We want our own six-axis milling robot, an arm on a low stand that carves stone, foam and timber for sculptors, mould makers and set builders. We'd build about 300 a year and sell them through dealers. Their fitters install and repair it, so two people should be able to change any motor without lifting gear, and find that axis's zero again without a measuring machine.

It has to carry 210 kg at 2.7 m from the base axis, measured to the wrist centre. The load's centre of gravity can sit up to 250 mm ahead of the tool face and 150 mm to the side. I want at least 100 degrees a second on the three main axes and 150 on the wrist, and it must return to a point within 0.1 mm. It has to work all the way round, with no dead sector behind it. If the power fails it stays where it is. If the control fails, the base, shoulder and elbow must run into something that holds the full push of their motors. The tool face is ISO 9409-1-160-11-M12. The usual head is a 12 kW spindle with HSK-F63 holders, which needs power, water both ways and air. Expect stone slurry and wood dust everywhere.

Arm, stand and milling head together stay under 1,700 kg, and a truck with 100 x 50 mm forks must be able to pick the robot up. The foot on the floor fits in a metre square, and the robot's mounting face sits 400 to 500 mm up, to suit our turntables. Supply is 400 V three-phase. The control cabinet is a separate job. Aim for 35,000 euros to build, without cabinet and spindle.

## Design

## What the load asks of each joint

The load weighs 210 × 9.81 = 2,060 N. I estimate 160 kg each for link arm and forearm and 100 kg for the wrist. Distances are 350 mm from A1 to A2, 1,150 to A3, 1,200 to the wrist centre and 240 to the tool face. A4 lies 115 above A3. A2 stops 5° above level, so the reach is 350 + 1,150 cos 5° + √(1,200² + 115²) = 2,701 mm.

Rated torque is motor torque × ratio × efficiency (0.78 to 0.8 on the main axes, 0.6 to 0.7 in the wrist).

| Axis | Static need, kNm | Motor and ratio | Rated / peak, kNm | Speed, °/s |
|---|---|---|---|---|
| A1 | none | 33 Nm, 257 | 6.7 / 14 | 123 |
| A2 | 5.3, with balancer | 33 Nm, 267 | 7.0 / 15 | 115 |
| A3 | 4.8 | 27 Nm, 252 | 5.3 / 11 | 112 |
| A4 | 1.1 | 11 Nm, 220 | 1.7 / 3.6 | 179 |
| A5 | 1.1 | 11 Nm, 240 | 1.7 / 3.4 | 172 |
| A6 | 0.3 | 11 Nm, 155 | 1.0 / 2.2 | 219 |

A1 turns about 3,400 kg m² with the arm stretched. At peak that gives 14,000 / 3,400 = 4.1 rad/s². Its reducer's main bearings see about 13 kNm of tilt, which goes into the order.

## Main choices

| Question | Taken | Rejected | Why it loses |
|---|---|---|---|
| Shoulder load | gas-loaded cylinder | no balancer | 10.9 kNm static against 7.0 rated |
| | | steel spring | the same 24 to 32 kN over 218 mm stores 14.8 kJ, about 76 kg of wire at 195 J/kg |
| Wrist motors | A4 and A5 behind the elbow | all three at the wrist | two 126 mm motors already span 252, and the wrist is 240 across |
| Base stop | stop that slides along | fixed stop | lug and buffer use up 18°, leaving 342° |

## Balancing the shoulder

The cylinder has a 56 bore and a 36 rod, so 1,445 mm² pull. Two 0.75 l accumulators, precharged to 150 bar, give 168 bar with the arm upright and 219 bar with it almost level. That is 32 kN on a 190 mm lever, or 6.0 kNm. The drive keeps 10.9 − 6.0 = 4.9 kNm.

The worst pose is upright with the forearm stretched back. The balancer is near its dead point there and adds 0.5 to the 4.8 kNm of weight. A disc bursts at 330 bar, below the accumulators' 350.

## Driving a slim wrist

The A4 and A5 motors drive through shafts 908 mm long. The lower one passes the 36 mm A3 input with 2.75 mm to spare, so no tube over 30 fits. A5 turns its shaft at 6,880 rpm. A 30 × 26 steel tube whirls at about 5,900. A 25 × 21 tube of high-modulus carbon fibre reaches about 10,400, so I buy that and bond steel sleeves into it.

The A6 motor sits inside the forearm, on the back of the wrist, which saves a third long shaft. A5 and A6 pass through the hollow A4 reducer as concentric shafts and turn the corner on mitre gears. Nine M12 screws hold the A5 carrier by friction: 9 × 57 kN × 0.15 × 57.6 mm = 4.4 kNm, over the 3.4 peak.

## Turning past a full circle, and stopping

A1 travels ±185°. A lug on its gear case pushes a sliding stop 79 mm either way before the stop meets the end of its slot. At peak torque the force is 14 kNm / 0.308 m = 45 kN. It bends the stop's 36 mm peg at 26 mm: 45,000 × 26 / 4,580 = 255 N/mm².

The shoulder pin takes 15 / 0.222 = 68 kN. At 30 mm from its seat that gives 242 N/mm² in the 44 mm shank, or 328 with 5.3 kNm of weight behind the motor. Quenched and tempered 42CrMo4 yields at 650. The elbow pin takes 56 kN. Polyurethane buffers cushion an overrun at jog speed.

## Materials and processes at 300 a year

The cost aim rules out milling the large housings from solid, and 300 a year doesn't pay for dies. Sand castings carry the curved hollow shapes. The stand is flat plate, and the reducers are bought complete with main bearings. Six motors come in three types.

| Pieces | Material | Process |
|---|---|---|
| Base, column, link arm, neck, wrist body | ductile iron | sand cast, machined |
| Forearm, spur and swivel housings | aluminium A356 | sand cast, machined |
| Stand | S235 | cut, welded, top faced |
| Spur gears and pinions | 16MnCr5 | turned, hobbed, case hardened |
| Wrist shafts, pins, tool flange | 42CrMo4 | turned |
| Sliding stop | 42CrMo4 | milled |
| Stop lug and cover | wear steel | laser cut |
| Balancer barrel and manifold; eyes; rod | S355; C45; 42CrMo4 | turned or milled; rod chromed |
| Spindle bracket, wrist covers | 6061-T6 | milled or turned |
| Connection box | DC01 | laser cut, folded |
| Grommets, gaskets | NBR | laser cut |

Casting asks for draft and 3 mm of stock on machined faces. Column, link arm and forearm have 13 mm walls. Behind the lead holders on its side the forearm is thickened inwards by 8 mm, to 30: their M10 threads take holes up to 24 deep, and pad and wall alone are 22. A3 has only 0.5 kNm to spare, so the forearm is light alloy; iron weighs 2.6 times as much. The link arm stays iron for stiffness, 170 GPa against 70.

## Leads and hoses through the base

Everything that passes A1 is a torsion type rated at 360°/m, so 185° needs 514 mm free. The harness is gripped by a clamp under the base's ceiling and by a holder on the column, 522 mm higher. Counting height alone, that is 354°/m. The 82 mm cable tube between them only guides.

The spindle's lead, two water hoses and one air hose share a second conduit, which a retractor draws back along the forearm.

## Assembly and service

The base, A1 reducer and column go together first, then onto the stand. The link arm arrives with both reducers and the balancer, then the forearm follows. The wrist is built on a bench as far as its neck and bolted on with twenty M10; the swivel housing, its gears and the tool flange follow on the arm. Connecting shafts and their motors slide in from behind.

Spigots centre the reducers, and dowels fix their angle. Each axis has a sprung pin that a probe pushes into a notch, which finds zero without a measuring machine.

## Check against the brief

- **210 kg at 2.7 m, with the offset centre:** the reach is 2,701 mm, and the other drives hold it on estimated masses, but A3's 5.3 against 4.8 kNm is too close for a guess. Forearm and wrist must be weighed; if they are heavier, A3 needs a higher ratio, for which its speed leaves room. The castings are to be load tested.
- **Speeds:** met; slowest main axis 112°/s against 100, slowest wrist axis 172°/s against 150.
- **All the way round:** met, 370°.
- **Return within 0.1 mm:** to be tested.
- **Staying put without power:** every motor has a brake; holding to be tested.
- **Hard stops:** the pins and the sliding stop carry peak torque; the stop's cover and the cast lugs are to be tested. After a crash at full speed, pins and buffers are renewed, but that they hold it isn't shown: A1 brings ½ × 3,400 × 2.15² = 7.9 kJ, some 650 kN over its sleeve's 12 mm. Before release the stops need dampers with a longer stroke, sized for full speed.
- **Tool face, spindle and 400 V supply:** met; eleven M12 and a 12 mm dowel hole on a 160 circle, 12 kW with HSK-F63, all motors for 400 V.
- **Power, water and air:** met, but with the conduit fitted the sum of A4 and A6 must stay between −360° and 60°.
- **Slurry and dust:** lip seals, O-rings and a bellows over the balancer rod; to be tested.
- **Under 1,700 kg:** met on estimate, 1,515 kg.
- **Truck forks:** met for size; the pockets are at least 121 wide and 78 high, for forks of 100 × 50. Balance with the arm folded is to be tested.
- **Floor and height:** met; floor plate 900 square of the 1,000 allowed, mounting face at 450, between 400 and 500.
- **Motor change by two people:** missed for A6, since the 100 kg wrist must come off. The others weigh 32 kg at most, but the arm or head must be propped before an A2, A3, A4 or A5 motor comes out, since its brake goes with it. Before release, each joint from A2 to A6 needs a lock that holds it both ways, because the balancer can also lift an empty arm and a fitter could be crushed. The forearm needs a side opening through which the A6 motor comes out with the wrist in place. Still to be worked out for the locks are where each one grips its two links and how it carries the joint's static torque, on A2 the full 10.9 kNm in case the balancer has lost its gas. For the opening it is how stiff the forearm stays round a hole of about 280 × 130, which the motor and its shaft need, and how a fitter reaches the motor's four screws. The model doesn't have the locks or this opening yet.
- **Zero without a measuring machine:** met by the pins and notches.
- **35,000 euros:** not costed. Sand castings, the plate stand, complete reducers and shared motors serve it.

Other weak spots: A4 and A6 have no hard stops, so a control fault can tear the spindle's conduit; the cabinet needs a separate limit on the sum of their angles. The wrist axes are coupled, so the control must compensate. The neck may keep a small casting void near its flange; the foundry must feed or chill it there, and the first necks be X-rayed.

design.py (build123d, millimetres) builds the pieces and their assembly, and ends with product, the parts list, where each made piece names the folder of its shop programs. Its other words: bodies: what moves as one, the first standing still; joins: how the copies of a body hold; joints: a tree, each at 0 in the pose drawn; stops: copies that meet at the end of a range; loops: pins that close a linkage; couples: gears, screws, belts and cables; springs: their two ends; cables: drawn only; order: each copy with the way it comes from, and how far; show: about six seconds of the product at work; stands: false if it is held, hung or bolted down; mounted: what a wall, door or bench holds; yearly: how many are made in a year; spec: the ratings, loads, sizes and flows of such a product; drives: what moves each axis; tools: tool points with their payload. Part 1 of 6:

FILE: design.py
"""Six-axis milling robot, 210 kg at 2.7 m, on a welded stand, folded for transport."""
import math
from bisect import bisect
from functools import cache
from itertools import accumulate
from typing import NamedTuple

from build123d import *

# Every link is drawn in its own frame: X forward along the link, Y to the robot's left, Z up.


def polar(radius, angle):
    return radius * math.cos(math.radians(angle)), radius * math.sin(math.radians(angle))


def ring(circle, count, start=0):
    return [polar(circle / 2, start + k * 360 / count) for k in range(count)]


def corners(x, y, middle=(0, 0)):
    return [(middle[0] + i * x, middle[1] + j * y) for i, j in ((1, 1), (-1, 1), (-1, -1), (1, -1))]


def above(at=0, x=0, y=0, angle=0):
    return Plane((x, y, at), (*polar(1, angle), 0), (0, 0, 1))


def below(at=0):
    return Plane((0, 0, at), (1, 0, 0), (0, 0, -1))


def right(at=0, x=0, z=0):
    return Plane((x, -at, z), (1, 0, 0), (0, -1, 0))


def left(at=0, x=0, z=0):
    return Plane((x, at, z), (1, 0, 0), (0, 1, 0))


def ahead(at=0, z=0):
    return Plane((at, 0, z), (0, 1, 0), (1, 0, 0))


def behind(at=0, z=0):
    return Plane((-at, 0, z), (0, -1, 0), (-1, 0, 0))


class Holes(NamedTuple):
    """Holes that go in against their plane's normal."""
    name: str
    kind: str  # drill, blind (it ends in the drill's point), tap, ream, seat (a bored fit) or pocket
    on: Plane
    d: float
    depth: float
    spots: list = [(0, 0)]
    above: float = 0  # cleared this far in front of the plane
    pitch: float = 0  # of a fine thread
    sealed: bool = False  # an O-ring is pushed into it
    pointed: bool = False  # a reamed hole that ends in the drill's point


class Gear(NamedTuple):
    module: float
    teeth: int
    backlash: float  # taken off each tooth

    tip = property(lambda g: g.module * (g.teeth / 2 + 1))
    root = property(lambda g: g.module * (g.teeth / 2 - 1.25))


class Plug(NamedTuple):
    """A keyed circular plug, screwed on its socket."""
    thread: int
    pitch: float
    outside: float
    length: float


class Motor(NamedTuple):
    """A servo motor: its flange lies on z = 0 and its toothed shaft points up."""
    side: float
    length: float
    cap: float  # the resolver's cover, part of the length
    flange: float
    pilot: float
    circle: float
    screw: int
    shaft: float
    shoulder: float
    reach: float
    spline: Gear
    plug: Plug  # of power and brake
    spread: float  # between that plug and the resolver's

    spots = property(lambda m: ring(m.circle, 4, 45))
    plugs = property(lambda m: (m.plug, RESOLVER_PLUG))
    sockets = property(lambda m: [(way * m.spread / 2, (m.side + m.plug.outside) / 2 + 3, m.cap - m.length + 35) for way in (-1, 1)])


class Reducer(NamedTuple):
    """A cycloidal reducer: the carrier's face lies on z = 0, the case's on z = face."""
    ratio: float
    motor_on_case: bool
    pins: int
    pin_circle: float
    crank_circle: float
    nose: float  # the carrier stands this far out of the case
    width: float
    pilot: float
    rim: list  # the case's outside, (radius, height)
    screw: int
    circle: float
    screws: int
    heads: float  # the height at which the case screws bear
    carrier_screw: int
    carrier_spots: list
    ports: float  # the height of the oil plugs
    centre: tuple  # the input gear's journals in the carrier's two sides

    length = property(lambda g: g.nose + g.width)
    face = property(lambda g: g.rim[-1][1])
    spots = property(lambda g: ring(g.circle, g.screws, 180 / g.screws))
    dowel = property(lambda g: (g.circle / 2, 0))  # of the case, between two screws
    race = property(lambda g: round(0.54 * g.pin_circle))
    journal = property(lambda g: round(0.46 * g.pin_circle))
    spigot = property(lambda g: 2 * g.race + 12)
    throw = property(lambda g: 0.3 * g.pin_circle / g.pins)
    pin = property(lambda g: 1.4 * g.pin_circle / g.pins)
    cam = property(lambda g: round(0.16 * g.pin_circle))
    rib = property(lambda g: round((g.pin_circle - g.pin) / 2 - 1.5))  # the radius of the notched rib on the carrier
    step = property(lambda g: (g.ratio - g.motor_on_case) / g.pins)
    sun = property(lambda g: g.crank_circle / (1 + g.step))
    case_ring = property(lambda g: g.spigot + 2)  # the bore of the O-ring in the case's face

    def level(self, part):
        return round(self.nose + part * self.width, 1)


# ---------------------------------------------------------------- axes
STAND_HEIGHT = 450
SHOULDER = (350, 675)  # A2: ahead of A1, above the foot
LINK_LENGTH = 1150
FOREARM_RISE = 115  # A4 above A3
FOREARM_LENGTH = 1200
FLANGE_REACH = 240
RANGES = {"A1": (-185, 185), "A2": (-140, -5), "A3": (-120, 168), "A4": (-350, 350), "A5": (-125, 125), "A6": (-350, 350)}
POSE = {"A1": 0, "A2": -137, "A3": 163, "A4": -65, "A5": -55, "A6": -90}

# ---------------------------------------------------------------- fits and stock
DRAFT, STOCK, LEAD, RELIEF = 2, 3, 0.5, 4.15  # degrees; on machined faces; lead-in chamfers; grooves behind threads
PRESS, PLAY, TIGHT = 0.02, 0.05, 0.01  # on the shaft's diameter; a ball bearing's seats are k5 and M6
HEAVY, FLOATING = 0.09, 0.03  # the press of a tube or pin in a bored seat; the play of a floating outer ring, G7
SPIGOT_PLAY = 0.12  # of a large spigot in its milled seat
PILOT, MOTOR_PILOT, PILOT_RING = 5, 8, 4.5  # height of centring spigots (h7, in H7 recesses 1 deeper), of a motor's
CLEAR = {3: 3.4, 4: 4.5, 5: 5.5, 6: 6.6, 8: 9, 10: 11, 12: 13.5, 16: 17.5, 24: 26}
PITCHES, FINE = {3: 0.5, 4: 0.7, 5: 0.8, 6: 1, 8: 1.25, 10: 1.5, 12: 1.75, 16: 2, 20: 2.5, 24: 3}, 2  # coarse pitches; that of the balancer's threads
KEYS = {17: (5, 5, 3, 2.3), 35: (10, 6, 3.7, 2.4), 52: (8, 7, 4, 3.3)}  # DIN 6885: width, height, depth in shaft, depth in hub; the hollow shafts take low keys
BEARING_6003, BEARING_6903, BEARING_6007, NEEDLES = (17, 35, 10), (17, 30, 7), (35, 62, 14), (20, 26, 12)  # the 6003s have C4 clearance
BEARING_61812, BEARING_5008 = (60, 78, 10), (40, 68, 38)
BORE_6003, BORE_6903, BORE_6007, NEEDLE_BORE, BORE_5008 = 35 - TIGHT, 30 + TIGHT, 62 - TIGHT, 26 - PRESS, 68 - PRESS
CIRCLIPS = {17: (16.2, 1, 1.1, 2.3, 3.8, 2.5), 34: (32.3, 1.5, 1.6, 3.8, 5.4, 4.6),
            35: (33, 1.5, 1.6, 3.9, 5.6, 4.6)}  # DIN 471: groove, thickness, slot, band, lugs; the shaft's end beyond the hub
BORE_CLIPS = {30: (31.4, 1.2, 1.3, 3, 4.8), 62: (65, 2, 2.15, 5.5, 7.3), 35: (37, 1.5, 1.6, 3.4, 5.4)}  # DIN 472, likewise
E_CLIP = (3.2, 0.6, 0.7, 7)  # DIN 6799: groove, thickness, slot, outside
MITRE_SHIM, SHIM = (17.05, 24), 1  # DIN 988; a pack of 0.5 to 1.5 is made up to suit
PINION_SEAL, INPUT_SEAL, SWIVEL_SEAL, TUBE_SEAL = (17, 25, 7), (36, 52, 7), (60, 72, 8), (90, 110, 12)
# The wrist has five oil rooms, each with its filler and drain: A4 with the spur gears, the neck, A5, the side gears, and A6.
A6_SEAL, CENTRE_SEALS = (20, 28, 6), {"A4": (40, 55, 7), "A5": (38, 50, 7)}  # these part them: on the A6 and cross shafts, and in two carriers
GROOVES = {1.78: (2.4, 1.35), 2: (2.7, 1.5), 3: (RELIEF, 2.25)}  # an O-ring's cord: width and depth of its groove, for 25% squeeze
FACE_CORD, CORD, THREAD_CORD = GROOVES
RING_CONE = (0.9, 2.5)  # rise and length of the 20 degree cone that leads an O-ring into a bore
BACKUP = 1.4  # each O-ring of the balancer has a back-up ring this thick on its air side, in a groove that much wider
SCARF = (30, 0.2)  # the angle and the gap of that ring's cut
SEAL_RING = 1.5  # thickness of the rings under plugs and fittings
OIL_PLUG, SMALL_PLUG = 16, 12  # DIN 908, both with a pitch of 1.5

# ---------------------------------------------------------------- drives
MAIN_SPLINE, WRIST_SPLINE, A5_SPLINE = Gear(1.25, 20, 0.03), Gear(0.8, 18, 0.03), Gear(0.8, 41, 0)
POWER_PLUG, MOTOR_PLUG, RESOLVER_PLUG = Plug(40, 1.5, 46, 80), Plug(23, 1, 27, 48), Plug(17, 1, 21, 40)
MAIN_MOTOR = Motor(192, 325, 14, 13, 180, 215, 12, 32, 40, 80, MAIN_SPLINE, POWER_PLUG, 60)  # IEC 60072 flange FF215
ELBOW_MOTOR = MAIN_MOTOR._replace(length=260, cap=50)
WRIST_MOTOR = Motor(126, 240, 14, 10, 110, 130, 8, 22, 8, 36, WRIST_SPLINE, MOTOR_PLUG, 44)  # IEC 60072 flange FF130
SERVOS = {"Main": (MAIN_MOTOR, ["A1", "A2"]), "Elbow": (ELBOW_MOTOR, ["A3"]), "Wrist": (WRIST_MOTOR, ["A4", "A5", "A6"])}
A1_PINION, A1_WHEEL = Gear(2.5, 24, 0.06), Gear(2.5, 96, 0.06)  # spigots and bores, all off centre one way, take 0.08 of the 0.12
WRIST_PINION, WRIST_WHEEL = Gear(1.5, 18, 0.04), Gear(1.5, 91, 0.04)  # the A4 case's spigot takes 0.04 of the 0.08
SIDE_GEAR = Gear(2, 28, 0.04)
A5_MITRE, A6_MITRE = Gear(3, 26, 0.08), Gear(2.5, 20, 0.08)
A5_MITRE_HUB, A6_MITRE_HUB = (14, 31, 52, 41, 61), (11, 17, 32, 20, 36)  # face width, bore, hub, from and to behind the apex
A1_CENTRES = A1_WHEEL.module * (A1_WHEEL.teeth + A1_PINION.teeth) / 2
WRIST_CENTRES = WRIST_WHEEL.module * (WRIST_WHEEL.teeth + WRIST_PINION.teeth) / 2
SIDE_CENTRES = SIDE_GEAR.module * SIDE_GEAR.teeth
POSTS, POST_ARC = 0.72, 20  # the circle of a carrier's posts, as part of the pin circle; half a post's angle, where the planets leave room
A1_GEAR = Reducer(64.25, True, 60, 380, 236, 10, 115, 200, [(212, 10), (212, 35), (245, 35), (245, 125)], 16, 456, 20, 35, 16, ring(300, 18, 10), 50, (110, 110))
A2_GEAR = Reducer(267, False, 52, 300, 144, 5, 90, 100, [(193, 5), (195, 7), (195, 95)], 12, 360, 24, 47,
                  16, [polar(122, side + a) for side in range(0, 360, 90) for a in (-19.5, -6.5, 6.5, 19.5)], 70, (36, 17))
A3_GEAR = Reducer(252, False, 48, 248, 120, 5, 80, 100, [(163, 5), (165, 7), (165, 85)], 12, 302, 20, 37, 16, ring(140, 12, 15), 60, (15, 15))
A4_GEAR = Reducer(43.5, True, 50, 168, 104, 17, 56, 90, [(100, 17), (100, 35), (119, 35), (120, 36), (120, 72), (119, 73)], 10, 220, 20, 35, 10, ring(156, 16, 11.25), 54, (52, 52))
A5_GEAR = Reducer(47.5, False, 40, 160, 92, 6, 62, 88, [(94, 6), (94.9, 7), (94.9, 50), (118, 50), (118, 68)], 8, 214, 16, 68,
                  12, [polar(POSTS * 80, post + a) for post in (60, 180, 300) for a in (-POST_ARC, 0, POST_ARC)], 59, (38, 25))
A6_GEAR = Reducer(155, True, 40, 148, 72, 2, 50, 63, [(88, 2), (88, 24), (103, 24), (104, 25), (104, 41)], 8, 192, 16, 24, 8, ring(120, 20, 9), 32, (12, 20))
GEARS = {"A1": A1_GEAR, "A2": A2_GEAR, "A3": A3_GEAR, "A4": A4_GEAR, "A5": A5_GEAR, "A6": A6_GEAR}
A6_INPUT_BEARINGS = {"pilot": (12, 28, 9, 17), "input": (20, 47, 44, 58)}  # a 6001 and a 6204 carry the overhung mitre gear: bore, outside, from, to
INPUT_CONE = (2, 7.5)  # rise and length of the 15 degree nose on which the input seal's lip rides up
DOWEL = 10  # twice as long as thick; one clocks every carrier and every case to its casting, so that a zero holds through a repair
DOWEL_SHANK, DOWEL_LAND, DOWEL_RELIEF = 8, 1.5, 1.5  # it is a diamond pin, which leaves the centring to the spigot: its round length, its lands, the relief between them
DOWEL_PRESS, DOWEL_PLAY, WRIST_DOWEL = 0.025, 0.02, 8  # of its shank and of its head; the size of the two pins between wrist body and spur housing
CARRIER_DOWELS = {"A1": [(150, 0)], "A2": [polar(122, 32)], "A3": [(98, 0)], "A4": [(68, 0)], "A5": ring(POSTS * A5_GEAR.pin_circle, 1), "A6": [(-47, 0)]}
A5_HEADS = A5_GEAR.level(0.98) - 5  # the A5 carrier's screws are sunk to this height
CARRIER_RINGS = {"A1": 220, "A2": 120, "A3": 110, "A4": 110, "A5": 133, "A6": 72}  # bores of the O-rings in the carriers' faces
PLUG_ANGLES = {"A1": (72, 108), "A2": (-30, 165), "A3": (-18, 162), "A6": (67.5, 247.5)}  # in the cases: two drains on A1, filler and drain on the others
# To find an axis's zero, a probe is screwed on its gauge cartridge in place of the cap. It pushes the pin down on the carrier, which turns until the pin
# drops into a notch: at A1 -20, A2 -120, A3 130, A4 0, A5 0 and A6 20 degrees. Without the probe a spring holds the pin clear.
NOTCHES = {"A1": (6, 20), "A2": (6, 120), "A3": (-10, 130), "A4": (2, 180), "A6": (17, 20)}  # the ring pin before the gauge; how much further round its notch lies
A5_GAUGE, NOTCH = (0, 70.5), 1.5  # the A5 pin comes through the cover, to a rib on the carrier's far face; the notches' depth
GAUGE_THREAD, PROBE_THREAD, GAUGE_FLATS, GAUGE_COLLAR, GAUGE_TOP, GAUGE_NOSE = 12, 14, 15, 4, 12, -20  # both threads have a pitch of 1; a thin socket reaches the flats in a case's recess
GAUGE_PIN, GAUGE_REACH, GAUGE_TRAVEL = 4, 33, 3  # diameter; from the cartridge's seat to the carrier
GAUGE_SPRING, GAUGE_SPRING_AT = (5.6, 0.4, 11, 15), -2  # outside, wire, fitted, free

# ---------------------------------------------------------------- harness
HARNESS, CONDUIT, CONDUIT_OFFSET, HOLDER_HEIGHT = 42, 34.5, 39, 36  # corrugated polyurethane conduits NW36 and NW29
STACKED = 47  # from the harness up to the conduit, in their common holder
LEADS = {axis: (d, 7) for axis, d in zip(GEARS, (17, 17, 15, 11, 11, 11))}  # power with brake; resolver with thermometer
SPINDLE_LEAD, HOSE = 17, 8  # 4 x 6 mm2 with two signal pairs; water and air
TUBE_BORE, HARNESS_PLACE = 82, (-17, -5)  # the way through A1; the conduit lies ahead of the harness
TUBE_PLACES = {"A1": [(-7, 29), (-22, 26)], "A2": [(13, 26), (28, 21)]}  # of the leads beside them
# What passes A1 twists freely between a clamp hung from the base's ceiling and holders on posts at the top of the column. The cable tube only guides it.
TWIST_RATING = 360  # degrees a metre, either way, of every lead, hose and conduit that passes A1
POST_THREAD, POST_FLATS, POST_LENGTH, POST_STUD, POST_SOCKET, POST_SEAT = 10, 17, 90, 12, 20, 25  # hexagon spacer; length of its stud and depth of its thread; its spot face

# ---------------------------------------------------------------- stand
TOP_SIDE, TOP_THICK, TOP_STOCK, TOP_MIDDLE = 850, 29, 31.75, 300  # the middle strip lies under the foot's relief and is not faced
FLOOR_SIDE, FLOOR_THICK = 900, 25.4
STAND_SIDE, STAND_WALL, STAND_OPENING = 550, 9.53, 320
WALL_HEIGHT = STAND_HEIGHT - TOP_THICK - FLOOR_THICK
GUSSET = [(15, 0), (150, 0), (150, 20), (20, 230), (0, 230), (0, 15)]
GUSSET_PITCH = 460
FLOOR_HOLES = [Holes("anchors", "drill", above(FLOOR_THICK), 22, FLOOR_THICK, corners(400, 400) + corners(400, 130) + corners(130, 400))]  # for M20
FOOT_BOLTS = corners(372, 262) + corners(272, 368)
FOOT_PINS = [(385, 190), (-385, 190)]
TOP_HOLES = [Holes("foot bolts", "tap", above(), 24, TOP_THICK, FOOT_BOLTS), Holes("locating pins", "ream", above(), 20, TOP_THICK, FOOT_PINS)]

# ---------------------------------------------------------------- base
FOOT_SIDE, FOOT_CORNER, FOOT_RELIEF, FOOT_TOP, FOOT_SEAT, FOOT_PAD = 830, 130, 12, 32, 30, 165
BASE_HEIGHT, BASE_CEILING = 225, 198
BASE_CONE = [(0, 20), (366, 20), (364, 34), (335, 42, 30), (296, 95), (246, 175, 60), (203, 203, 10), (201, BASE_HEIGHT + STOCK), (0, BASE_HEIGHT + STOCK)]
BASE_ROOM = [(0, -20), (318, -20), (320, 36, 10), (281, 90), (234, 166, 50), (186, BASE_CEILING - STOCK, 10), (0, BASE_CEILING - STOCK)]
FORK_BLOCK = [(25, 300, 215, 386), (205, 192, 112, 374)]  # height; half lengths inside and outside; half width
FORK_SLANT = 3  # the pocket's outer wall follows the block's
FORK_POCKET = (226, 350, 106, 184, 18)  # from and to across, from and to high, corner
FORK_ROOM = [(way * x, way * y, 45) for way in (1, -1) for x, y in ((235, -215), (235, 215), (185, 368), (-185, 368))]
GATE_LAND = (70, 2.5, 19.05)  # length, depth and end diameter of the land where the gate is milled off
FORK_NOTCH = [(-65, 215), (-50, 92, 20), (50, 92, 20), (65, 215)]
TOWER_BACK, TOWER_WIDTH = 345, 296
CABLE_PORT = (-100, 100, 50, 170, 25)
STOP_RADIUS, STOP_TRAVEL, STOP_PEG = 302, 79, 36  # the trailing stop that lets A1 pass half a turn
STOP_BLOCK, STOP_CORNER, STOP_PLAY, STOP_HEIGHT = (46, 96, 20), 10, 0.3, 57
STOP_SLEEVE = (32, 56, 22)  # the buffer on its peg: bore, outside, length
LUG_PLAN = [polar(200, 32), (*polar(250, 32), 12), (*polar(258, 14), 60), (268, 20, 20), (328, 20, 19)]
LUG_SPOTS, A1_CASE_SPOTS = A1_GEAR.spots[:2] + A1_GEAR.spots[-2:], A1_GEAR.spots[2:-2]
LUG_TRACK = (412, 512, 8)  # the lug screws' heads pass through it, over the base's tower: diameters and depth
STOP_COVER, STOP_LUG = (84, 276, 9.53), 19.05
BOX_WIDTH, BOX_HEIGHT, BOX_DEPTH, BOX_MIDDLE, BOX_SHEET, BOX_RETURN, BOX_GAP = 300, 296, 112, 153, 1.9, 22, 0.4  # sealant fills the seams and beds the box on the base
LID_SHEET, CLINCH_HOLE, STANDOFF_HOLE, GLAND_PLAY = 4.76, 6.4, 4.2, 0.3
BOX_SCREWS = corners(118, 70, (0, -40))
# Every lead leaves the box through a gland in its back: thread, its length, flats, nose, height, bore; the locknut's flats and thickness; places
BOX_GLANDS = {"harness": ((50, 10, 55, 52, 36, HARNESS), (60, 5), [(8, -66)]), "power": ((25, 8, 29, 27, 27, SPINDLE_LEAD), (30, 3.5), [(29, -3), (-13, -3), (-78, -42)]),
              "signal": ((16, 6, 20, 18, 22, LEADS["A1"][1]), (19, 3), [(-78, -3), (-49, -3)]), "hose": ((16, 6, 20, 18, 22, HOSE), (19, 3), [(-56, -78)])}
BOX_DRAIN = Holes("drain", "drill", right(BOX_HEIGHT / 2, 0, 96), 4, BOX_SHEET)  # for condensed water, in the box's floor
LID_SCREWS = [(x, y) for x in (-137, 137) for y in (-125, 0, 125)]
BOARD_SIZE, BOARD_AT, STANDOFF = (180, 100, 1.6), (0, 82), 12
BOARD_PLUGS, BOARD_INLET = [(x, -32) for x in range(-65, 66, 26)], (-65, 32)  # one for each resolver; supply and data
BOARD_SCREWS = [(x, y) for x in (-84, 0, 84) for y in (-44, 44)]
POWER_SOCKETS = [(8, -32), (-92, -32)]  # motors and brakes; spindle
POWER_CUTOUT, POWER_SCREWS = (36, 112), corners(16, 65)  # heavy-duty connector, size 24B
MOTOR_CONTACTS = {6: [(x, y) for x in (-10, 0, 10) for y in (46, 32)], 4: [(x, y) for x in (-10, 0, 10) for y in (18, 4, -10, -24)],
                  1.6: [(x, y) for x in range(-10, 11, 4) for y in (-38, -46)]}  # by diameter
SPINDLE_CONTACTS = {4: corners(8, 8, (0, -34)), 1.6: [(x, y) for x in (-10, 0, 10) for y in range(12, 45, 10)]}  # neither hood fits the other's socket
DATA_SOCKET, EARTH_STUD, AIR_WAYS = (-100, 112), (-112, -128), [(-100, 76), (-58, 112), (-58, 80)]  # the spindle's air, and two spare ways
UNION_THREAD, UNION_DEPTH = 16, 20  # bulkhead unions for 8 mm hose
WATER_WALL = left(TOWER_WIDTH / 2, -285, FOOT_TOP - 5).rotated((1, 0, 0))  # the cooling water goes in at the base's side, clear of the box
GASKET, GASKET_GAP = 2, 1.7  # free and squeezed
EARTH_SCREWS, EARTH_LUG = [(-70, -120), (117, -40)], (13, 2, 7.5, 23.5)  # the lug's width, thickness, tube and reach
EARTH_NUT, EARTH_WASHER, LOCK_WASHER = 6.8, 1.6, 2  # heights; the first nut locks the stud, the second holds the cabinet's lead between two washers
LID_HOLES = [Holes("socket screws", "tap", above(LID_SHEET), 4, LID_SHEET, [(x + u, y + v) for x, y in POWER_SOCKETS for u, v in POWER_SCREWS]),
             Holes("data socket", "tap", above(LID_SHEET), 20, LID_SHEET, [DATA_SOCKET], pitch=1),
             Holes("earth stud", "tap", above(LID_SHEET), 8, LID_SHEET, [EARTH_STUD]),
             Holes("air ways", "tap", above(LID_SHEET), UNION_THREAD, LID_SHEET, AIR_WAYS, pitch=1)]
# Two jaws squeeze a rubber insert round all that rises through A1, so that the twist and pull end there and not at the terminals.
# They hang on two posts, across the run along the floor, before it bends up into the tube.
CLAMP_AT, CLAMP_OPENING, INSERT_SQUEEZE = (-174, 10), (92, 76, 20), 2  # its middle; width, height and corner between the jaws; all round
JAW_THICK, JAW_EAR, JAW_SCREW, TUBE_COLLAR = 19.05, 42, 64, 4
JAW_PLAN = [(JAW_SCREW + 12, 0), (JAW_SCREW + 12, JAW_EAR, 2), (JAW_SCREW - 14, JAW_EAR, 2), (34, 50, 10)]  # half a jaw
JAW_HOLES = [Holes("clamping screws", "drill", left(JAW_EAR), CLEAR[POST_THREAD], JAW_EAR, ring(2 * JAW_SCREW, 2))]
CLAMP_PLANE = Plane((*CLAMP_AT, BASE_CEILING - POST_LENGTH - JAW_EAR), (0, 1, 0), (1, 0, 0))
CLAMP_POSTS = Plane((*CLAMP_AT, BASE_CEILING), (0, 1, 0), (0, 0, -1))
CLAMP_HARNESS, CLAMP_CONDUIT = (-18, -12), (21, -12)  # places in the insert
CLAMP_LEADS = {"A1": [(-6, 22), (37, 13)], "A2": [(14, 21), (29, 24)]}
BASE_HOLES = {
    "pilot": Holes("carrier pilot", "seat", above(BASE_HEIGHT), A1_GEAR.pilot, PILOT + 1),
    "tube": Holes("cable tube seat", "seat", above(BASE_HEIGHT - PILOT - 1), TUBE_SEAL[0], BASE_HEIGHT - BASE_CEILING),
    "ceiling": Holes("screw seat", "pocket", below(BASE_CEILING - 10), 336, 10),
    "carrier": Holes("carrier screws", "drill", above(BASE_HEIGHT), CLEAR[16], BASE_HEIGHT - BASE_CEILING, A1_GEAR.carrier_spots),
    "dowel": Holes("carrier dowel", "ream", above(BASE_HEIGHT), DOWEL, DOWEL, CARRIER_DOWELS["A1"], pointed=True),
    "post seats": Holes("cable post seats", "pocket", CLAMP_POSTS.offset(10), POST_SEAT, 10, JAW_HOLES[0].spots),
    "posts": Holes("cable posts", "tap", CLAMP_POSTS, POST_THREAD, POST_STUD + 1, JAW_HOLES[0].spots),
    "seats": Holes("foot bolt seats", "pocket", above(FOOT_TOP), 48, FOOT_TOP - FOOT_SEAT, FOOT_BOLTS),
    "bolts": Holes("foot bolts", "pocket", above(FOOT_TOP), CLEAR[24], FOOT_TOP, FOOT_BOLTS),
    "pins": Holes("locating pins", "ream", above(FOOT_TOP), 20, FOOT_TOP, FOOT_PINS),
    "cover": Holes("stop cover screws", "tap", above(BASE_HEIGHT, -STOP_RADIUS), 8, 14, corners(32, 120) + ring(64, 2)),
    "earth": Holes("earth screws", "tap", behind(TOWER_BACK, BOX_MIDDLE), 8, 15, EARTH_SCREWS),
    "water": Holes("water unions", "tap", WATER_WALL, UNION_THREAD, 17, [(0, -98), (0, -133)], pitch=1),
    "box": Holes("box screws", "tap", behind(TOWER_BACK, BOX_MIDDLE), 6, 16, BOX_SCREWS)}

# ---------------------------------------------------------------- column
COLUMN_FOOT, DECK, COLUMN_WALL = BASE_HEIGHT + A1_GEAR.length, 450, 13
COLUMN_ROWS = [  # x; bottom, top; left, right; fullness right, left
    (-465, 552, 664, -38, 172, 5, 6), (-400, 492, 674, -48, 170, 6, 5), (-300, 430, 670, -75, 166, 6, 4), (-200, 384, 672, -100, 162, 6, 4),
    (-100, 372, 682, -104, 158, 6, 4), (0, 372, 706, -104, 140, 5, 4), (60, 372, 738, -102, 112, 4, 4), (130, 376, 798, -100, 76, 4, 4),
    (230, 385, 826, -98, 67, 4, 4), (350, 425, 840, -94, 66, 4, 4), (455, 520, 800, -80, 58, 4, 4)]
COLUMN_DOME = [(0, COLUMN_FOOT - STOCK), (245, COLUMN_FOOT - STOCK), (245, 390, 20), (180, DECK + 1, 50), (0, DECK + 8)]
GEAR_CHAMBER = [(0, COLUMN_FOOT - 20), (204, COLUMN_FOOT - 20), (202, 392, 15), (168, 424, 25), (0, 424)]
CHEEK, CUP_FLOOR = 75, 40  # the A2 carrier's and the A2 motor's faces, to the right
SHOULDER_DRUM = [(0, -112), (199, -112, 14), (207, 0), (203, CHEEK - 3, 8), (146, CHEEK - 3), (143, CHEEK + STOCK), (0, CHEEK + STOCK)]
MOTOR_CUP = [(0, -130), (182, -130), (176, CUP_FLOOR + 6, 18), (144, CUP_FLOOR + 6), (140, CUP_FLOOR - STOCK), (0, CUP_FLOOR - STOCK)]
PIVOT, PIVOT_SEAT, TAIL_FACE = (-447, 608), 50, 196
TAIL = [(0, -52), (71, -52, 18), (74, 0), (70, TAIL_FACE + STOCK), (0, TAIL_FACE + STOCK)]
TAIL_ROOM = [(0, -30), (50, -30, 15), (50, TAIL_FACE - 98, 10), (PIVOT_SEAT / 2 - STOCK, TAIL_FACE - 98), (PIVOT_SEAT / 2 - STOCK, TAIL_FACE + 30), (0, TAIL_FACE + 30)]
TAIL_PAD = (-25, 25, 40, 77, 6)  # the flat on top of the tail
COLUMN_RIB = [(90, 440, 10), (196, 400, 30), (310, 416, 12), (310, 500, 12), (90, 465, 10)]  # from the dome to under the shoulder drum
LIFTING_LUG, LIFTING_AT = (60, 85, 38), Plane(right(0, *SHOULDER).location * Rot(0, 0, 138) * Pos(190, 0))
A1_MOTOR_ANGLE = 120
A1_SEAT = above(DECK, *polar(A1_CENTRES, A1_MOTOR_ANGLE), A1_MOTOR_ANGLE)
HARNESS_EXIT = Plane((-405, -20, 512), (0.5, -1, 0), (-1, -0.5, -0.45))
EXIT_HOLE, EXIT_OFFSET = 92, 17.5  # the harness lies this far under the hole's middle
LEAD_HOLDER = Plane(A1_SEAT.location * Pos(-60, -128))  # of the A2 motor's leads
TRUNK_POST = above(DECK, -148, -13)  # under the top of the harness's arch
FILLER = right(240, 0, 380)  # oil stands to this plug, over the foot of the A1 wheel's teeth
# The stops hold each drive's peak torque, and their buffers cushion an overrun at jog speed. After a crash at full speed they are renewed.
BUFFER, STOP_PIN, STOP_SHANK = (50, 25, 10, 15), 50, 44  # diameter, height, stud and its length; the pin's head and its shank
A2_STOP, A2_STOP_ANGLE, A3_STOP = 222, -136, 195  # radii of the stop pins
A2_BUFFER_SIDE, A3_BUFFER_SIDE = 140, 150  # the buffers' planes, to the right
OVERRUN = 1  # degrees from the end of a range to its buffer
A2_LUG_GAP, A3_LUG_GAP = 4, 7  # from a reducer's case to the cast lugs over it; the A3 gauge's cap stands 4 proud and passes under them


def buffer_seat(centre, side, radius, angle, way):
    """The face that carries a buffer, for a stop pin whose range ends at that angle, coming that way round."""
    angle += way * OVERRUN
    x, z = polar(radius, angle)
    tx, tz = polar(way, angle + 90)
    gap = STOP_PIN / 2 + BUFFER[1]
    return Plane((centre[0] + x + gap * tx, -side, centre[1] + z + gap * tz), (x, 0, z), (-tx, 0, -tz))


A2_BUFFERS = [buffer_seat(SHOULDER, A2_BUFFER_SIDE, A2_STOP, A2_STOP_ANGLE - end, way) for end, way in zip(RANGES["A2"], (1, -1))]
A3_BUFFERS = [buffer_seat((0, 0), A3_BUFFER_SIDE, A3_STOP, end - 180, way) for end, way in zip(RANGES["A3"], (-1, 1))]
BUFFER_LUG = [(-40, -7, 6), (30, -7, 8), (22, 40, 24), (-56, 62, 6)]  # outward, and back from the seat
BUFFER_FACE = (-42, 42, -26, 26)
COLUMN_HOLES = {
    "spigot": Holes("A1 case spigot", "seat", below(COLUMN_FOOT), A1_GEAR.spigot, PILOT + 1),
    "case": Holes("A1 case screws", "tap", below(COLUMN_FOOT), 16, 34, A1_GEAR.spots),
    "A1 dowel": Holes("A1 case dowel", "ream", below(COLUMN_FOOT), DOWEL, DOWEL, [A1_GEAR.dowel], pointed=True),
    "A1 pilot": Holes("A1 motor pilot", "seat", A1_SEAT, MAIN_MOTOR.pilot, MOTOR_PILOT + 1, sealed=True),
    "A1 pinion": Holes("A1 pinion way", "pocket", A1_SEAT, 72, 42),
    "A1 motor": Holes("A1 motor screws", "tap", A1_SEAT, 12, 20, MAIN_MOTOR.spots),
    "deck": Holes("spot face round the cable tube", "pocket", above(DECK + STOCK + 1), 124, STOCK + 1),
    "seal": Holes("cable tube seal", "seat", above(DECK), TUBE_SEAL[1], TUBE_SEAL[2] + 1),
    "tube": Holes("cable tube way", "pocket", above(DECK), 96, 34),
    "A2 pilot": Holes("A2 carrier pilot", "seat", right(CHEEK, *SHOULDER), A2_GEAR.pilot, CHEEK - CUP_FLOOR),
    "A2 face": Holes("A2 motor seat", "pocket", left(STOCK + 1 - CUP_FLOOR, *SHOULDER), 290, STOCK + 1),
    "A2 seat": Holes("A2 motor pilot", "seat", left(-CUP_FLOOR, *SHOULDER), MAIN_MOTOR.pilot, MOTOR_PILOT + 1, sealed=True),
    "A2 carrier": Holes("A2 carrier screws", "drill", right(CHEEK, *SHOULDER), CLEAR[16], CHEEK - CUP_FLOOR, A2_GEAR.carrier_spots),
    "A2 dowel": Holes("A2 carrier dowel", "ream", right(CHEEK, *SHOULDER), DOWEL, DOWEL, CARRIER_DOWELS["A2"], pointed=True),
    "A2 motor": Holes("A2 motor screws", "tap", left(-CUP_FLOOR, *SHOULDER), 12, 20, MAIN_MOTOR.spots),
    "pivot": Holes("balancer pivot", "seat", right(TAIL_FACE, *PIVOT), PIVOT_SEAT, 82),
    "eye": Holes("lifting eye", "drill", LIFTING_AT.offset(20), 25, 32, [(LIFTING_LUG[1], 0)]),
    "filler seat": Holes("oil plug seat", "pocket", FILLER.offset(6), 24, 6),
    "oil way": Holes("oil way", "drill", FILLER, 12, 42),
    "filler": Holes("oil plug", "tap", FILLER, OIL_PLUG, 15, pitch=1.5),
    "holder seat": Holes("lead holder seat", "pocket", LEAD_HOLDER.offset(5), 38, 5),
    "holder": Holes("lead holder", "tap", LEAD_HOLDER, POST_THREAD, 15),
    "post seat": Holes("cable post seat", "pocket", TRUNK_POST.offset(5), POST_SEAT, 5),
    "post": Holes("cable post", "tap", TRUNK_POST, POST_THREAD, POST_STUD + 1),
    **{f"buffer {k}": Holes("buffer stud", "tap", seat, BUFFER[2], 18) for k, seat in enumerate(A2_BUFFERS)}}
TUBE_SEAT = TUBE_SEAL[0] + HEAVY  # pressed into the base
CABLE_TUBE = [(TUBE_BORE / 2, BASE_CEILING - TUBE_COLLAR, 4), (50, BASE_CEILING - TUBE_COLLAR), (50, BASE_CEILING), (TUBE_SEAT / 2, BASE_CEILING), (TUBE_SEAT / 2, BASE_HEIGHT - 6),
              (45, BASE_HEIGHT - 5), (45, DECK + 2), (43.7, DECK + 8), (TUBE_BORE / 2, DECK + 8, 2.5)]  # both mouths are rounded for the harness
A1_WHEEL_AT, A1_WHEEL_WIDTH, A1_WHEEL_WEB, A1_WHEEL_BORE, A1_WHEEL_SCREWS = 370, 24, 10, 110, ring(132, 8)
A1_PINION_WIDTH = MAIN_MOTOR.reach - MAIN_MOTOR.shoulder + 1

# ---------------------------------------------------------------- link arm
LINK_WALL = 13
LINK_ROWS = [  # x; outer and inner side; front, rear; fullness rear, front
    (-110, -296, -186, -140, 240, 6, 4), (10, -335, -186, -196, 256, 6, 5), (125, -376, -190, -205, 203, 7, 6), (285, -394, -206, -173, 173, 8, 8),
    (500, -391, -220, -140, 140, 8, 8), (712, -381, -212, -128, 128, 8, 8), (872, -368, -198, -133, 133, 8, 8), (980, -326, -189, -142, 142, 7, 7),
    (1070, -281, -186, -154, 154, 6, 6), (1160, -260, -186, -162, 162, 5, 5)]
SHOULDER_FACE = CHEEK + A2_GEAR.length
LINK_BAND = [(x, y, y + 22, -38, 38, 4, 4) for x, y in ((150, -378), (285, -399), (500, -396), (712, -386), (860, -367))]  # the raised strip down its outer side
ELBOW_CHEEK = 95
ELBOW_FACE = ELBOW_CHEEK + A3_GEAR.length
SHOULDER_HUB = [(0, SHOULDER_FACE - STOCK), (199, SHOULDER_FACE - STOCK), (199, 211, 8), (120, 214, 200), (0, 216)]
ELBOW_HUB = [(0, ELBOW_FACE - STOCK), (167, ELBOW_FACE - STOCK), (171, 272, 20), (0, 272)]
ARCH = [(-160, 300), (-50, 300), (-105, 195, 45), (-20, 135, 60), (92, 70, 90), (92, -120, 90), (20, -190, 30), (-20, -230), (-160, -230)]
SCOOP = [(1280, -130, 129), (1280, 130, 129), (1100, 130, 200), (925, 88, 45), (925, -88, 45), (1100, -130, 200)]
SCOOP_FLOOR = 220
SHOULDER_FACED, ELBOW_FACED = 524, 480  # the joint faces are milled out to these circles
STOP_SEAT = SCOOP_FLOOR - ELBOW_FACE  # bored through, so that a pin can be driven out
GROMMET = 20
WINDOWS = {"Link": ((-335, -232, -105, 55, 40), (104, -285, -5), -90),  # the harness's ways in and out: opening, the harness's place, the way to the conduit beside it
           "Elbow": ((-318, -236, -62, 62, 30), (912, -266, 20), -132)}
LINK_EARTH = right(213, -20, -60).rotated((0, -60, 0))
EAR, EAR_FACE, PIN_HEAD, BALANCER_SIDE, EYE_SLOT = (0, 195), 338, 48, 240, 56
INNER_CHEEK = [(-106, 146, 8), (-32, 253, 50), (62, 253, 60), (122, 146, 8)]
EYE_SPACER, SPACER_SEAT = 47, BALANCER_SIDE - EYE_SLOT / 2 - 2  # the pin's shoulder holds the bearing's inner ring on a spacer, sunk in that cheek
KNOB = Plane(right(205, LINK_LENGTH).location * Rot(0, 0, -38) * Rot(0, 90, 0)).offset(186)
LINK_HOLES = {
    "A2 spigot": Holes("A2 case spigot", "seat", left(-SHOULDER_FACE), A2_GEAR.spigot, PILOT + 1),
    "A2 case": Holes("A2 case screws", "tap", left(-SHOULDER_FACE), 12, 25, A2_GEAR.spots),
    "A2 dowel": Holes("A2 case dowel", "ream", left(-SHOULDER_FACE), DOWEL, DOWEL, [A2_GEAR.dowel], pointed=True),
    "A3 spigot": Holes("A3 case spigot", "seat", left(-ELBOW_FACE, LINK_LENGTH), A3_GEAR.spigot, PILOT + 1),
    "A3 case": Holes("A3 case screws", "tap", left(-ELBOW_FACE, LINK_LENGTH), 12, 25, A3_GEAR.spots),
    "A3 dowel": Holes("A3 case dowel", "ream", left(-ELBOW_FACE, LINK_LENGTH), DOWEL, DOWEL, [A3_GEAR.dowel], pointed=True),
    "A2 stop": Holes("A2 stop pin", "seat", left(-SHOULDER_FACE, *polar(A2_STOP, A2_STOP_ANGLE)), STOP_SHANK, STOP_SEAT + 2),
    "A3 stop": Holes("A3 stop pin", "seat", left(-ELBOW_FACE, LINK_LENGTH - A3_STOP), STOP_SHANK, STOP_SEAT + 2),
    "ear": Holes("keeper seat", "pocket", right(EAR_FACE + 8, *EAR), 100, 8),
    "pin head": Holes("balancer pin, outer cheek", "seat", right(EAR_FACE, *EAR), PIN_HEAD, EAR_FACE - BALANCER_SIDE),
    "pin": Holes("balancer pin, inner cheek", "pocket", right(BALANCER_SIDE, *EAR), BEARING_5008[0], 50),
    "spacer": Holes("spacer seat", "pocket", right(BALANCER_SIDE, *EAR), EYE_SPACER + 0.5, BALANCER_SIDE - SPACER_SEAT),
    "keeper": Holes("keeper screws", "tap", right(EAR_FACE, *EAR), 8, 16, ring(72, 2)),
    "earth seat": Holes("earth lug seat", "pocket", LINK_EARTH.offset(4), 50, 4),
    "earth": Holes("earth screw", "tap", LINK_EARTH, 8, 15),
    "dress": Holes("holes for hose holders", "tap", right(396), 12, 34, corners(78, 48, (453, 0)))}

# ---------------------------------------------------------------- balancer; heights run from its pivot toward the link arm
# Oil on the rod's side is filled to 168 bar with the link arm upright. At A2 = -5 the rod is 217 out, at 219 bar: 32 kN, or 6 kNm about A2.
# A fast stroke gives 245 bar. A burst disc in the manifold opens at 330, under the accumulators' 350.
EYE, EYE_WIDTH, EYE_FLAT, EYE_SHOULDER = 140, 72, 64, 62
BARREL, BORE, ROD, BARREL_THREAD = 70, 56, 36, 60  # bore and thread
BARREL_FROM, BARREL_TO, GLAND_DEPTH, GLAND_HEAD = 82, 465, 24, 12
ROD_EYE, ROD_EYE_WIDTH, ROD_EYE_LENGTH, ROD_LENGTH, ROD_THREAD, PISTON = 92, 44, 80, 320, 24, 32
MANIFOLD_AT, MANIFOLD_THICK, ACCUMULATOR_OFFSET, OIL_WAY = 405, 48, 102, 10
MANIFOLD = [(x * i, y * j, r) for i, j, run in ((1, 1, 1), (-1, 1, -1), (-1, -1, 1), (1, -1, -1)) for x, y, r in [(48, 28, 14), (25, 54, 14), (25, 128, 8)][::run]]
# The manifold slides on two seats up to the barrel's collar. Its oil ways open into the wider seat, so neither O-ring has to cross them.
MANIFOLD_SEATS, MANIFOLD_STEP, BARREL_STEP = (80, 77), 30, 18  # rear and front; where the rear seat ends in the manifold and on the barrel
MANIFOLD_RINGS = (MANIFOLD_AT + 10, MANIFOLD_AT + 38)
BARREL_COLLAR, LOCKNUT = (88, 16), (75, 98, 13)  # locknut KM15, DIN 981
ACCUMULATOR = [(0, -12), (9, -12), (9, 0), (19, 0), (19, 32), (40, 38, 15), (65, 75, 60), (65, 117), (64, 120), (65, 123), (65, 165, 60), (38, 205, 25), (15, 210), (15, 224, 2), (0, 224)]
PRESSURE_GAUGE = [(0, -11), (6, -11), (6, 0), (9, 0), (9, 22), (31.5, 22, 4), (31.5, 50, 2), (28, 50), (28, 48), (0, 48)]
GAUGE_PORT = Plane((-25, 84, MANIFOLD_THICK / 2), (0, 1, 0), (-1, 0, 0))
OIL_PORTS = [Plane((0, 128 * way, MANIFOLD_THICK / 2), (1, 0, 0), (0, way, 0)) for way in (1, -1)]

MANIFOLD_HOLES = {
    "front seat": Holes("front seat", "seat", below(), MANIFOLD_SEATS[1], MANIFOLD_THICK),
    "rear seat": Holes("rear seat", "seat", below(), MANIFOLD_SEATS[0], MANIFOLD_STEP),
    **{f"way {k}": Holes("oil way", "drill", port, OIL_WAY, 94) for k, port in enumerate(OIL_PORTS)},
    "feed": Holes("accumulator feeds", "blind", below(), OIL_WAY - 2, 24, ring(2 * ACCUMULATOR_OFFSET, 2, 90)),
    "gauge way": Holes("gauge feed", "drill", GAUGE_PORT, 5, 25),
    "ports": Holes("accumulator ports", "tap", below(), 18, 14, ring(2 * ACCUMULATOR_OFFSET, 2, 90), pitch=1.5),
    "gauge": Holes("gauge port", "tap", GAUGE_PORT, 12, 13, pitch=1.5),
    **{f"plug {k}": Holes("plug", "tap", port, 12, 14, pitch=1.5) for k, port in enumerate(OIL_PORTS)}}
KEEPER = 6.35
# The bellows tapers, to clear the link arm's hub. Its folds lie solid at 24 and unroll to 330; they have 36 with the link arm upright and 254 at A2 = -5.
BELLOWS = (82, 52, 40, 1, 12)  # first and last crest, root, wall, folds
CUFF, CUFF_WALL, CUFF_SEAT, CUFF_BAND = 10, 2, 30, (7, 0.8)  # a band clamps one cuff on the gland and one in a neck of the rod

# ---------------------------------------------------------------- forearm
FOREARM_BACK, FOREARM_FRONT, FOREARM_WALL, WRIST_SIZE, WRIST_SPIGOT = 195, 763, 13, 240, 196
FOREARM_ROWS = [  # x; bottom, top; left, right; fullness right, left
    (-FOREARM_BACK - STOCK, -46, 278, -82, 82, 7, 7), (-100, -78, 286, -84, 84, 6, 6), (0, -105, 290, -85, 85, 5, 5), (145, -92, 276, -92, 90, 3.6, 3.6),
    (260, -50, 256, -102, 102, 2.8, 2.8), (400, -14, 240, -112, 112, 2.3, 2.3), (560, -3, 233, -116, 116, 2.1, 2.1), (735, -2, 232, -117, 117, 2.05, 2.05)]
A3_MOTOR_FACE, ELBOW_WALL = 45, 34
FOREARM_RIDGE = [(x, z, z + 90, -10, y, 3, 3) for x, z, y in ((150, -22, 80), (220, -16, 108), (380, -6, 88), (570, 4, 44))]  # runs out from the buffer lugs toward the underside
BUFFER_WEB = [(*polar(radius, angle), 8) for radius, angle in ((150, 8), (218, 8), (205, 24), (218, 40), (150, 40))]  # joins those lugs
LUG_BACKING = [(0, -ELBOW_WALL), (80, -ELBOW_WALL), (120, 0), (0, 0)]  # inside, the elbow's thick wall runs on under them
LUG_BACKING_AT = right(ELBOW_CHEEK, *polar(150, 24))
ELBOW_DRUM = [(0, -A3_MOTOR_FACE - STOCK), (138, -A3_MOTOR_FACE - STOCK), (164, -22, 25), (168, 0), (164, ELBOW_CHEEK + STOCK), (0, ELBOW_CHEEK + STOCK)]
PRESSURE_RING = (114, 166)  # spreads the carrier screws' heads over the light alloy
TOP_PADS = [above(294, -165), above(290, 210)]  # for a supplementary load and the harness
TOP_STUDS = [(0, -28), (0, 28)]  # the holders of harness and conduit
SIDE_PADS = [left(92, -150, 205), left(104, 190, 130).rotated((0, 90, 0)), left(116, 330, 85)]  # for the leads of A4 and A5, of A3 and of A6
HOLDER_BACKING = [(0, -30), (24, -30), (34, 0), (0, 0)]  # inside, the wall is thicker behind them, so that their tapped holes stay blind
RETRACTOR_PAD, RETRACTOR_FEET = left(120, 505, 165), [(-150, 0), (150, 0)]
RETRACTOR, RETRACTOR_AXIS = (50, 480), (-45, 48)  # diameter and length; its place over the pads
HATCH, HATCH_SIZE, HATCH_RIM = left(120, 510, FOREARM_RISE), (130, 72), 20  # a hand reaches the A6 motor's plugs here; the cover stays on their leads
HATCH_SCREWS = [(x, y) for x in (-62, 0, 62) for y in (-46, 46)]
HATCH_GLANDS = [Holes("cable gland", "tap", above(LID_SHEET, -48, y), d, LID_SHEET, pitch=1.5) for d, y in ((20, -18), (16, 18))]
WRIST_SHAFTS = {"A4": 90, "A5": -90}  # round the forearm's axis
WRIST_SPOTS = [polar(WRIST_CENTRES, angle) for angle in WRIST_SHAFTS.values()]
FOREARM_HOLES = {
    "pilot": Holes("A3 carrier pilot", "seat", right(ELBOW_CHEEK), A3_GEAR.pilot, PILOT + 1),
    "seal": Holes("A3 input seal", "seat", right(ELBOW_CHEEK - PILOT - 1), INPUT_SEAL[1], INPUT_SEAL[2] + 1),
    "input": Holes("A3 input way", "pocket", right(ELBOW_CHEEK), 38, ELBOW_WALL),
    "A3 seat": Holes("A3 motor pilot", "seat", left(A3_MOTOR_FACE), MAIN_MOTOR.pilot, 34, sealed=True),
    "heads": Holes("carrier screw seat", "pocket", left(ELBOW_WALL - ELBOW_CHEEK + 10), 168, 10),
    "carrier": Holes("A3 carrier screws", "drill", right(ELBOW_CHEEK), CLEAR[16], ELBOW_WALL, A3_GEAR.carrier_spots),
    "dowel": Holes("A3 carrier dowel", "ream", right(ELBOW_CHEEK), DOWEL, DOWEL, CARRIER_DOWELS["A3"]),
    "A3 motor": Holes("A3 motor screws", "tap", left(A3_MOTOR_FACE), 12, 20, MAIN_MOTOR.spots),
    "seats": Holes("wrist motor pilots", "seat", behind(FOREARM_BACK, FOREARM_RISE), WRIST_MOTOR.pilot, 27, WRIST_SPOTS, sealed=True),
    "motors": Holes("wrist motor screws", "tap", behind(FOREARM_BACK, FOREARM_RISE), 8, 17, [(x + u, y + v) for x, y in WRIST_SPOTS for u, v in WRIST_MOTOR.spots]),
    "spigot": Holes("wrist spigot", "seat", ahead(FOREARM_FRONT, FOREARM_RISE), WRIST_SPIGOT, 46),
    "wrist": Holes("wrist screws", "tap", ahead(FOREARM_FRONT, FOREARM_RISE), 10, 24, A4_GEAR.spots),
    "wrist dowel": Holes("wrist dowel", "ream", ahead(FOREARM_FRONT, FOREARM_RISE), DOWEL, DOWEL, [A4_GEAR.dowel]),
    "hatch": Holes("hatch screws", "tap", HATCH, 6, 11, HATCH_SCREWS),
    "retractor": Holes("retractor screws", "tap", RETRACTOR_PAD, 10, 14, RETRACTOR_FEET),
    **{f"top {k}": Holes("load or holders", "tap", on, 10, 14, TOP_STUDS) for k, on in enumerate(TOP_PADS)},
    **{f"pad {k}": Holes("lead holder", "tap", on, 10, 14) for k, on in enumerate(SIDE_PADS)},
    **{f"buffer {k}": Holes("buffer stud", "tap", seat, BUFFER[2], 18) for k, seat in enumerate(A3_BUFFERS)}}

# ---------------------------------------------------------------- wrist
BODY_BACK, BODY_FLOOR, BODY_FRONT, SPUR_FLOOR, SPUR_FRONT, GEAR_ROOM = -18, 62, 85, 103, 124, 146
WRIST_CENTRE = FOREARM_LENGTH - FOREARM_FRONT
NECK_LENGTH = WRIST_CENTRE - SPUR_FRONT - A4_GEAR.length
WRIST_DOWELS, PINION_ROOM, SPUR_RING = ring(180, 2), 37, 202.9  # the O-ring between wrist body and spur housing
WRIST_TIES = corners(*polar(A4_GEAR.circle / 2, 36))  # four screws keep A4 case, spur housing and body together when the wrist is off the arm
PINION_END, SPLINE_LENGTH, RUN_OUT, SPLINE_NECK = -60, 20, 10, 12
PINION_TEETH = {"A4": (84, 102), "A5": (63, 82)}
SLEEVE, SLEEVE_LENGTH, SLEEVE_SPIGOT, SHAFT_TUBE, SHAFT_SPRING = 26, 36, 20, (25, 2), (20, 1.5, 12, 20)  # spring: outside, wire, fitted, free
SHAFT_FROM = -FOREARM_BACK - FOREARM_FRONT + WRIST_MOTOR.shoulder + SHAFT_SPRING[2]
SHAFT_TO = PINION_END + SPLINE_LENGTH + RUN_OUT
# The rear 6007 locates the A5 shaft, with a shoulder and a circlip at each ring. The front one floats in the neck, 1 short of its seat's floor.
BODY_BEARING, A5_WHEEL_TO, NECK_BEARING = 41, 81, 323
A5_WHEEL_FROM, A5_SHAFT_FROM, A5_SHAFT_TO = BODY_BEARING + BEARING_6007[2], BODY_BEARING - CIRCLIPS[35][5], WRIST_CENTRE - A5_MITRE_HUB[3]
A6_SHAFT_FROM, A6_SHAFT_TO = BODY_BACK + WRIST_MOTOR.reach + 1, WRIST_CENTRE - A6_MITRE_HUB[3]
BODY_WALL = 26
BODY_ROOM = [(0, 5), (99, 5, 6), (99, BODY_FLOOR - BODY_WALL, 6), (0, BODY_FLOOR - BODY_WALL)]
*BODY_PLUGS, SPUR_PLUG = (side(WRIST_SIZE / 2 - 3, 0, z) for side, z in ((left, 14), (right, 14), (right, 96)))  # the filler on top; drains under the cored room and the gears
BODY_HOLES = {
    "screws": Holes("wrist screws", "drill", above(BODY_FRONT), CLEAR[10], BODY_FRONT, A4_GEAR.spots),
    "pinions": Holes("pinion rooms", "pocket", above(BODY_FRONT), PINION_ROOM, BODY_FRONT - BODY_FLOOR, WRIST_SPOTS),
    "ways": Holes("pinion ways", "drill", below(BODY_BACK), 20, 24, WRIST_SPOTS),
    "seals": Holes("pinion seals", "seat", below(BODY_BACK), PINION_SEAL[1], PINION_SEAL[2] + 1, WRIST_SPOTS),
    "ties": Holes("tie screws", "tap", above(BODY_FRONT), 8, 15, WRIST_TIES),
    "shoulders": Holes("bearing shoulders", "pocket", above(BODY_FLOOR), 30, BODY_WALL + 3, WRIST_SPOTS),
    "drains": Holes("oil passages", "drill", above(BODY_FLOOR), 20, BODY_WALL + 2, ring(112, 2)),
    "bearings": Holes("pinion bearings", "seat", above(BODY_FLOOR), BORE_6003, BEARING_6003[2], WRIST_SPOTS),
    "dowels": Holes("dowels", "ream", above(BODY_FRONT), WRIST_DOWEL, 10, WRIST_DOWELS),
    "forearm dowel": Holes("forearm dowel", "ream", below(), DOWEL, DOWEL + 2, [A4_GEAR.dowel]),
    "motor": Holes("A6 motor screws", "tap", below(BODY_BACK), 8, 17, WRIST_MOTOR.spots),
    **{f"flat {k}": Holes("oil plug seat", "pocket", on.offset(4), 24, 4) for k, on in enumerate(BODY_PLUGS)},
    **{f"way {k}": Holes("oil way", "drill", on, 12, 22) for k, on in enumerate(BODY_PLUGS)},
    **{f"plug {k}": Holes("oil plug", "tap", on, OIL_PLUG, 15, pitch=1.5) for k, on in enumerate(BODY_PLUGS)}}
SPUR_HOLES = {
    "screws": Holes("wrist screws", "drill", below(BODY_FRONT), CLEAR[10], SPUR_FRONT - BODY_FRONT, A4_GEAR.spots),
    "ties": Holes("tie screws", "drill", below(BODY_FRONT), CLEAR[8], SPUR_FRONT - BODY_FRONT, WRIST_TIES),
    "pinions": Holes("pinion rooms", "pocket", below(BODY_FRONT), PINION_ROOM, SPUR_FLOOR - BODY_FRONT, WRIST_SPOTS),
    "bearings": Holes("pinion bearings", "seat", below(SPUR_FLOOR), BORE_6003, BEARING_6003[2], WRIST_SPOTS),
    "relief": Holes("inner ring relief", "pocket", below(SPUR_FLOOR + BEARING_6003[2]), 29, 1, WRIST_SPOTS),
    "passages": Holes("oil passages to the reducer", "drill", below(SPUR_FLOOR + BEARING_6003[2]), 20, 5, WRIST_SPOTS),
    "dowels": Holes("dowels", "ream", below(BODY_FRONT), WRIST_DOWEL, 12, WRIST_DOWELS),
    "case dowel": Holes("A4 case dowel", "ream", above(SPUR_FRONT), DOWEL, DOWEL, [A4_GEAR.dowel], pointed=True),
    "flat": Holes("oil plug seat", "pocket", SPUR_PLUG.offset(4), 24, 4),
    "way": Holes("oil way", "drill", SPUR_PLUG, 12, 20),
    "plug": Holes("oil plug", "tap", SPUR_PLUG, OIL_PLUG, 13, pitch=1.5)}

# neck and swivel housing, about the wrist centre
NECK_ROWS = [(-228, -63, 63, -64, 64, 2.1, 2.1), (-180, -56, 56, -58, 58, 2.2, 2.2), (-140, -51, 51, -55, 55, 2.4, 2.4),
             (-100, -48, 48, -54, 55, 2.8, 2.8), (-30, -54, 54, -55, 58, 3.5, 3.5)]
NECK_FLANGE, NECK_SEAT, NECK_HEAD, NECK_LEFT, NECK_RIGHT = 20, 136, 144, 62, 66
NECK_ROOM = [(0, -270), (35, -270), (35, -122), (29.5, -116), (29.5, -100), (27, -98), (27, -74), (31, -68), (31, -55), (45, -45, 3), (45, -20), (38, -10), (0, -10)]
CARTRIDGE_NOSE, CARTRIDGE_PRESS = 56, HEAVY  # neck and swivel housing each grip a cartridge's nose against its mitre's thrust, the light alloy also when it is hot
NOSE_BORE = BEARING_6003[1] + TIGHT  # a G6 seat, which that grip closes on its bearing
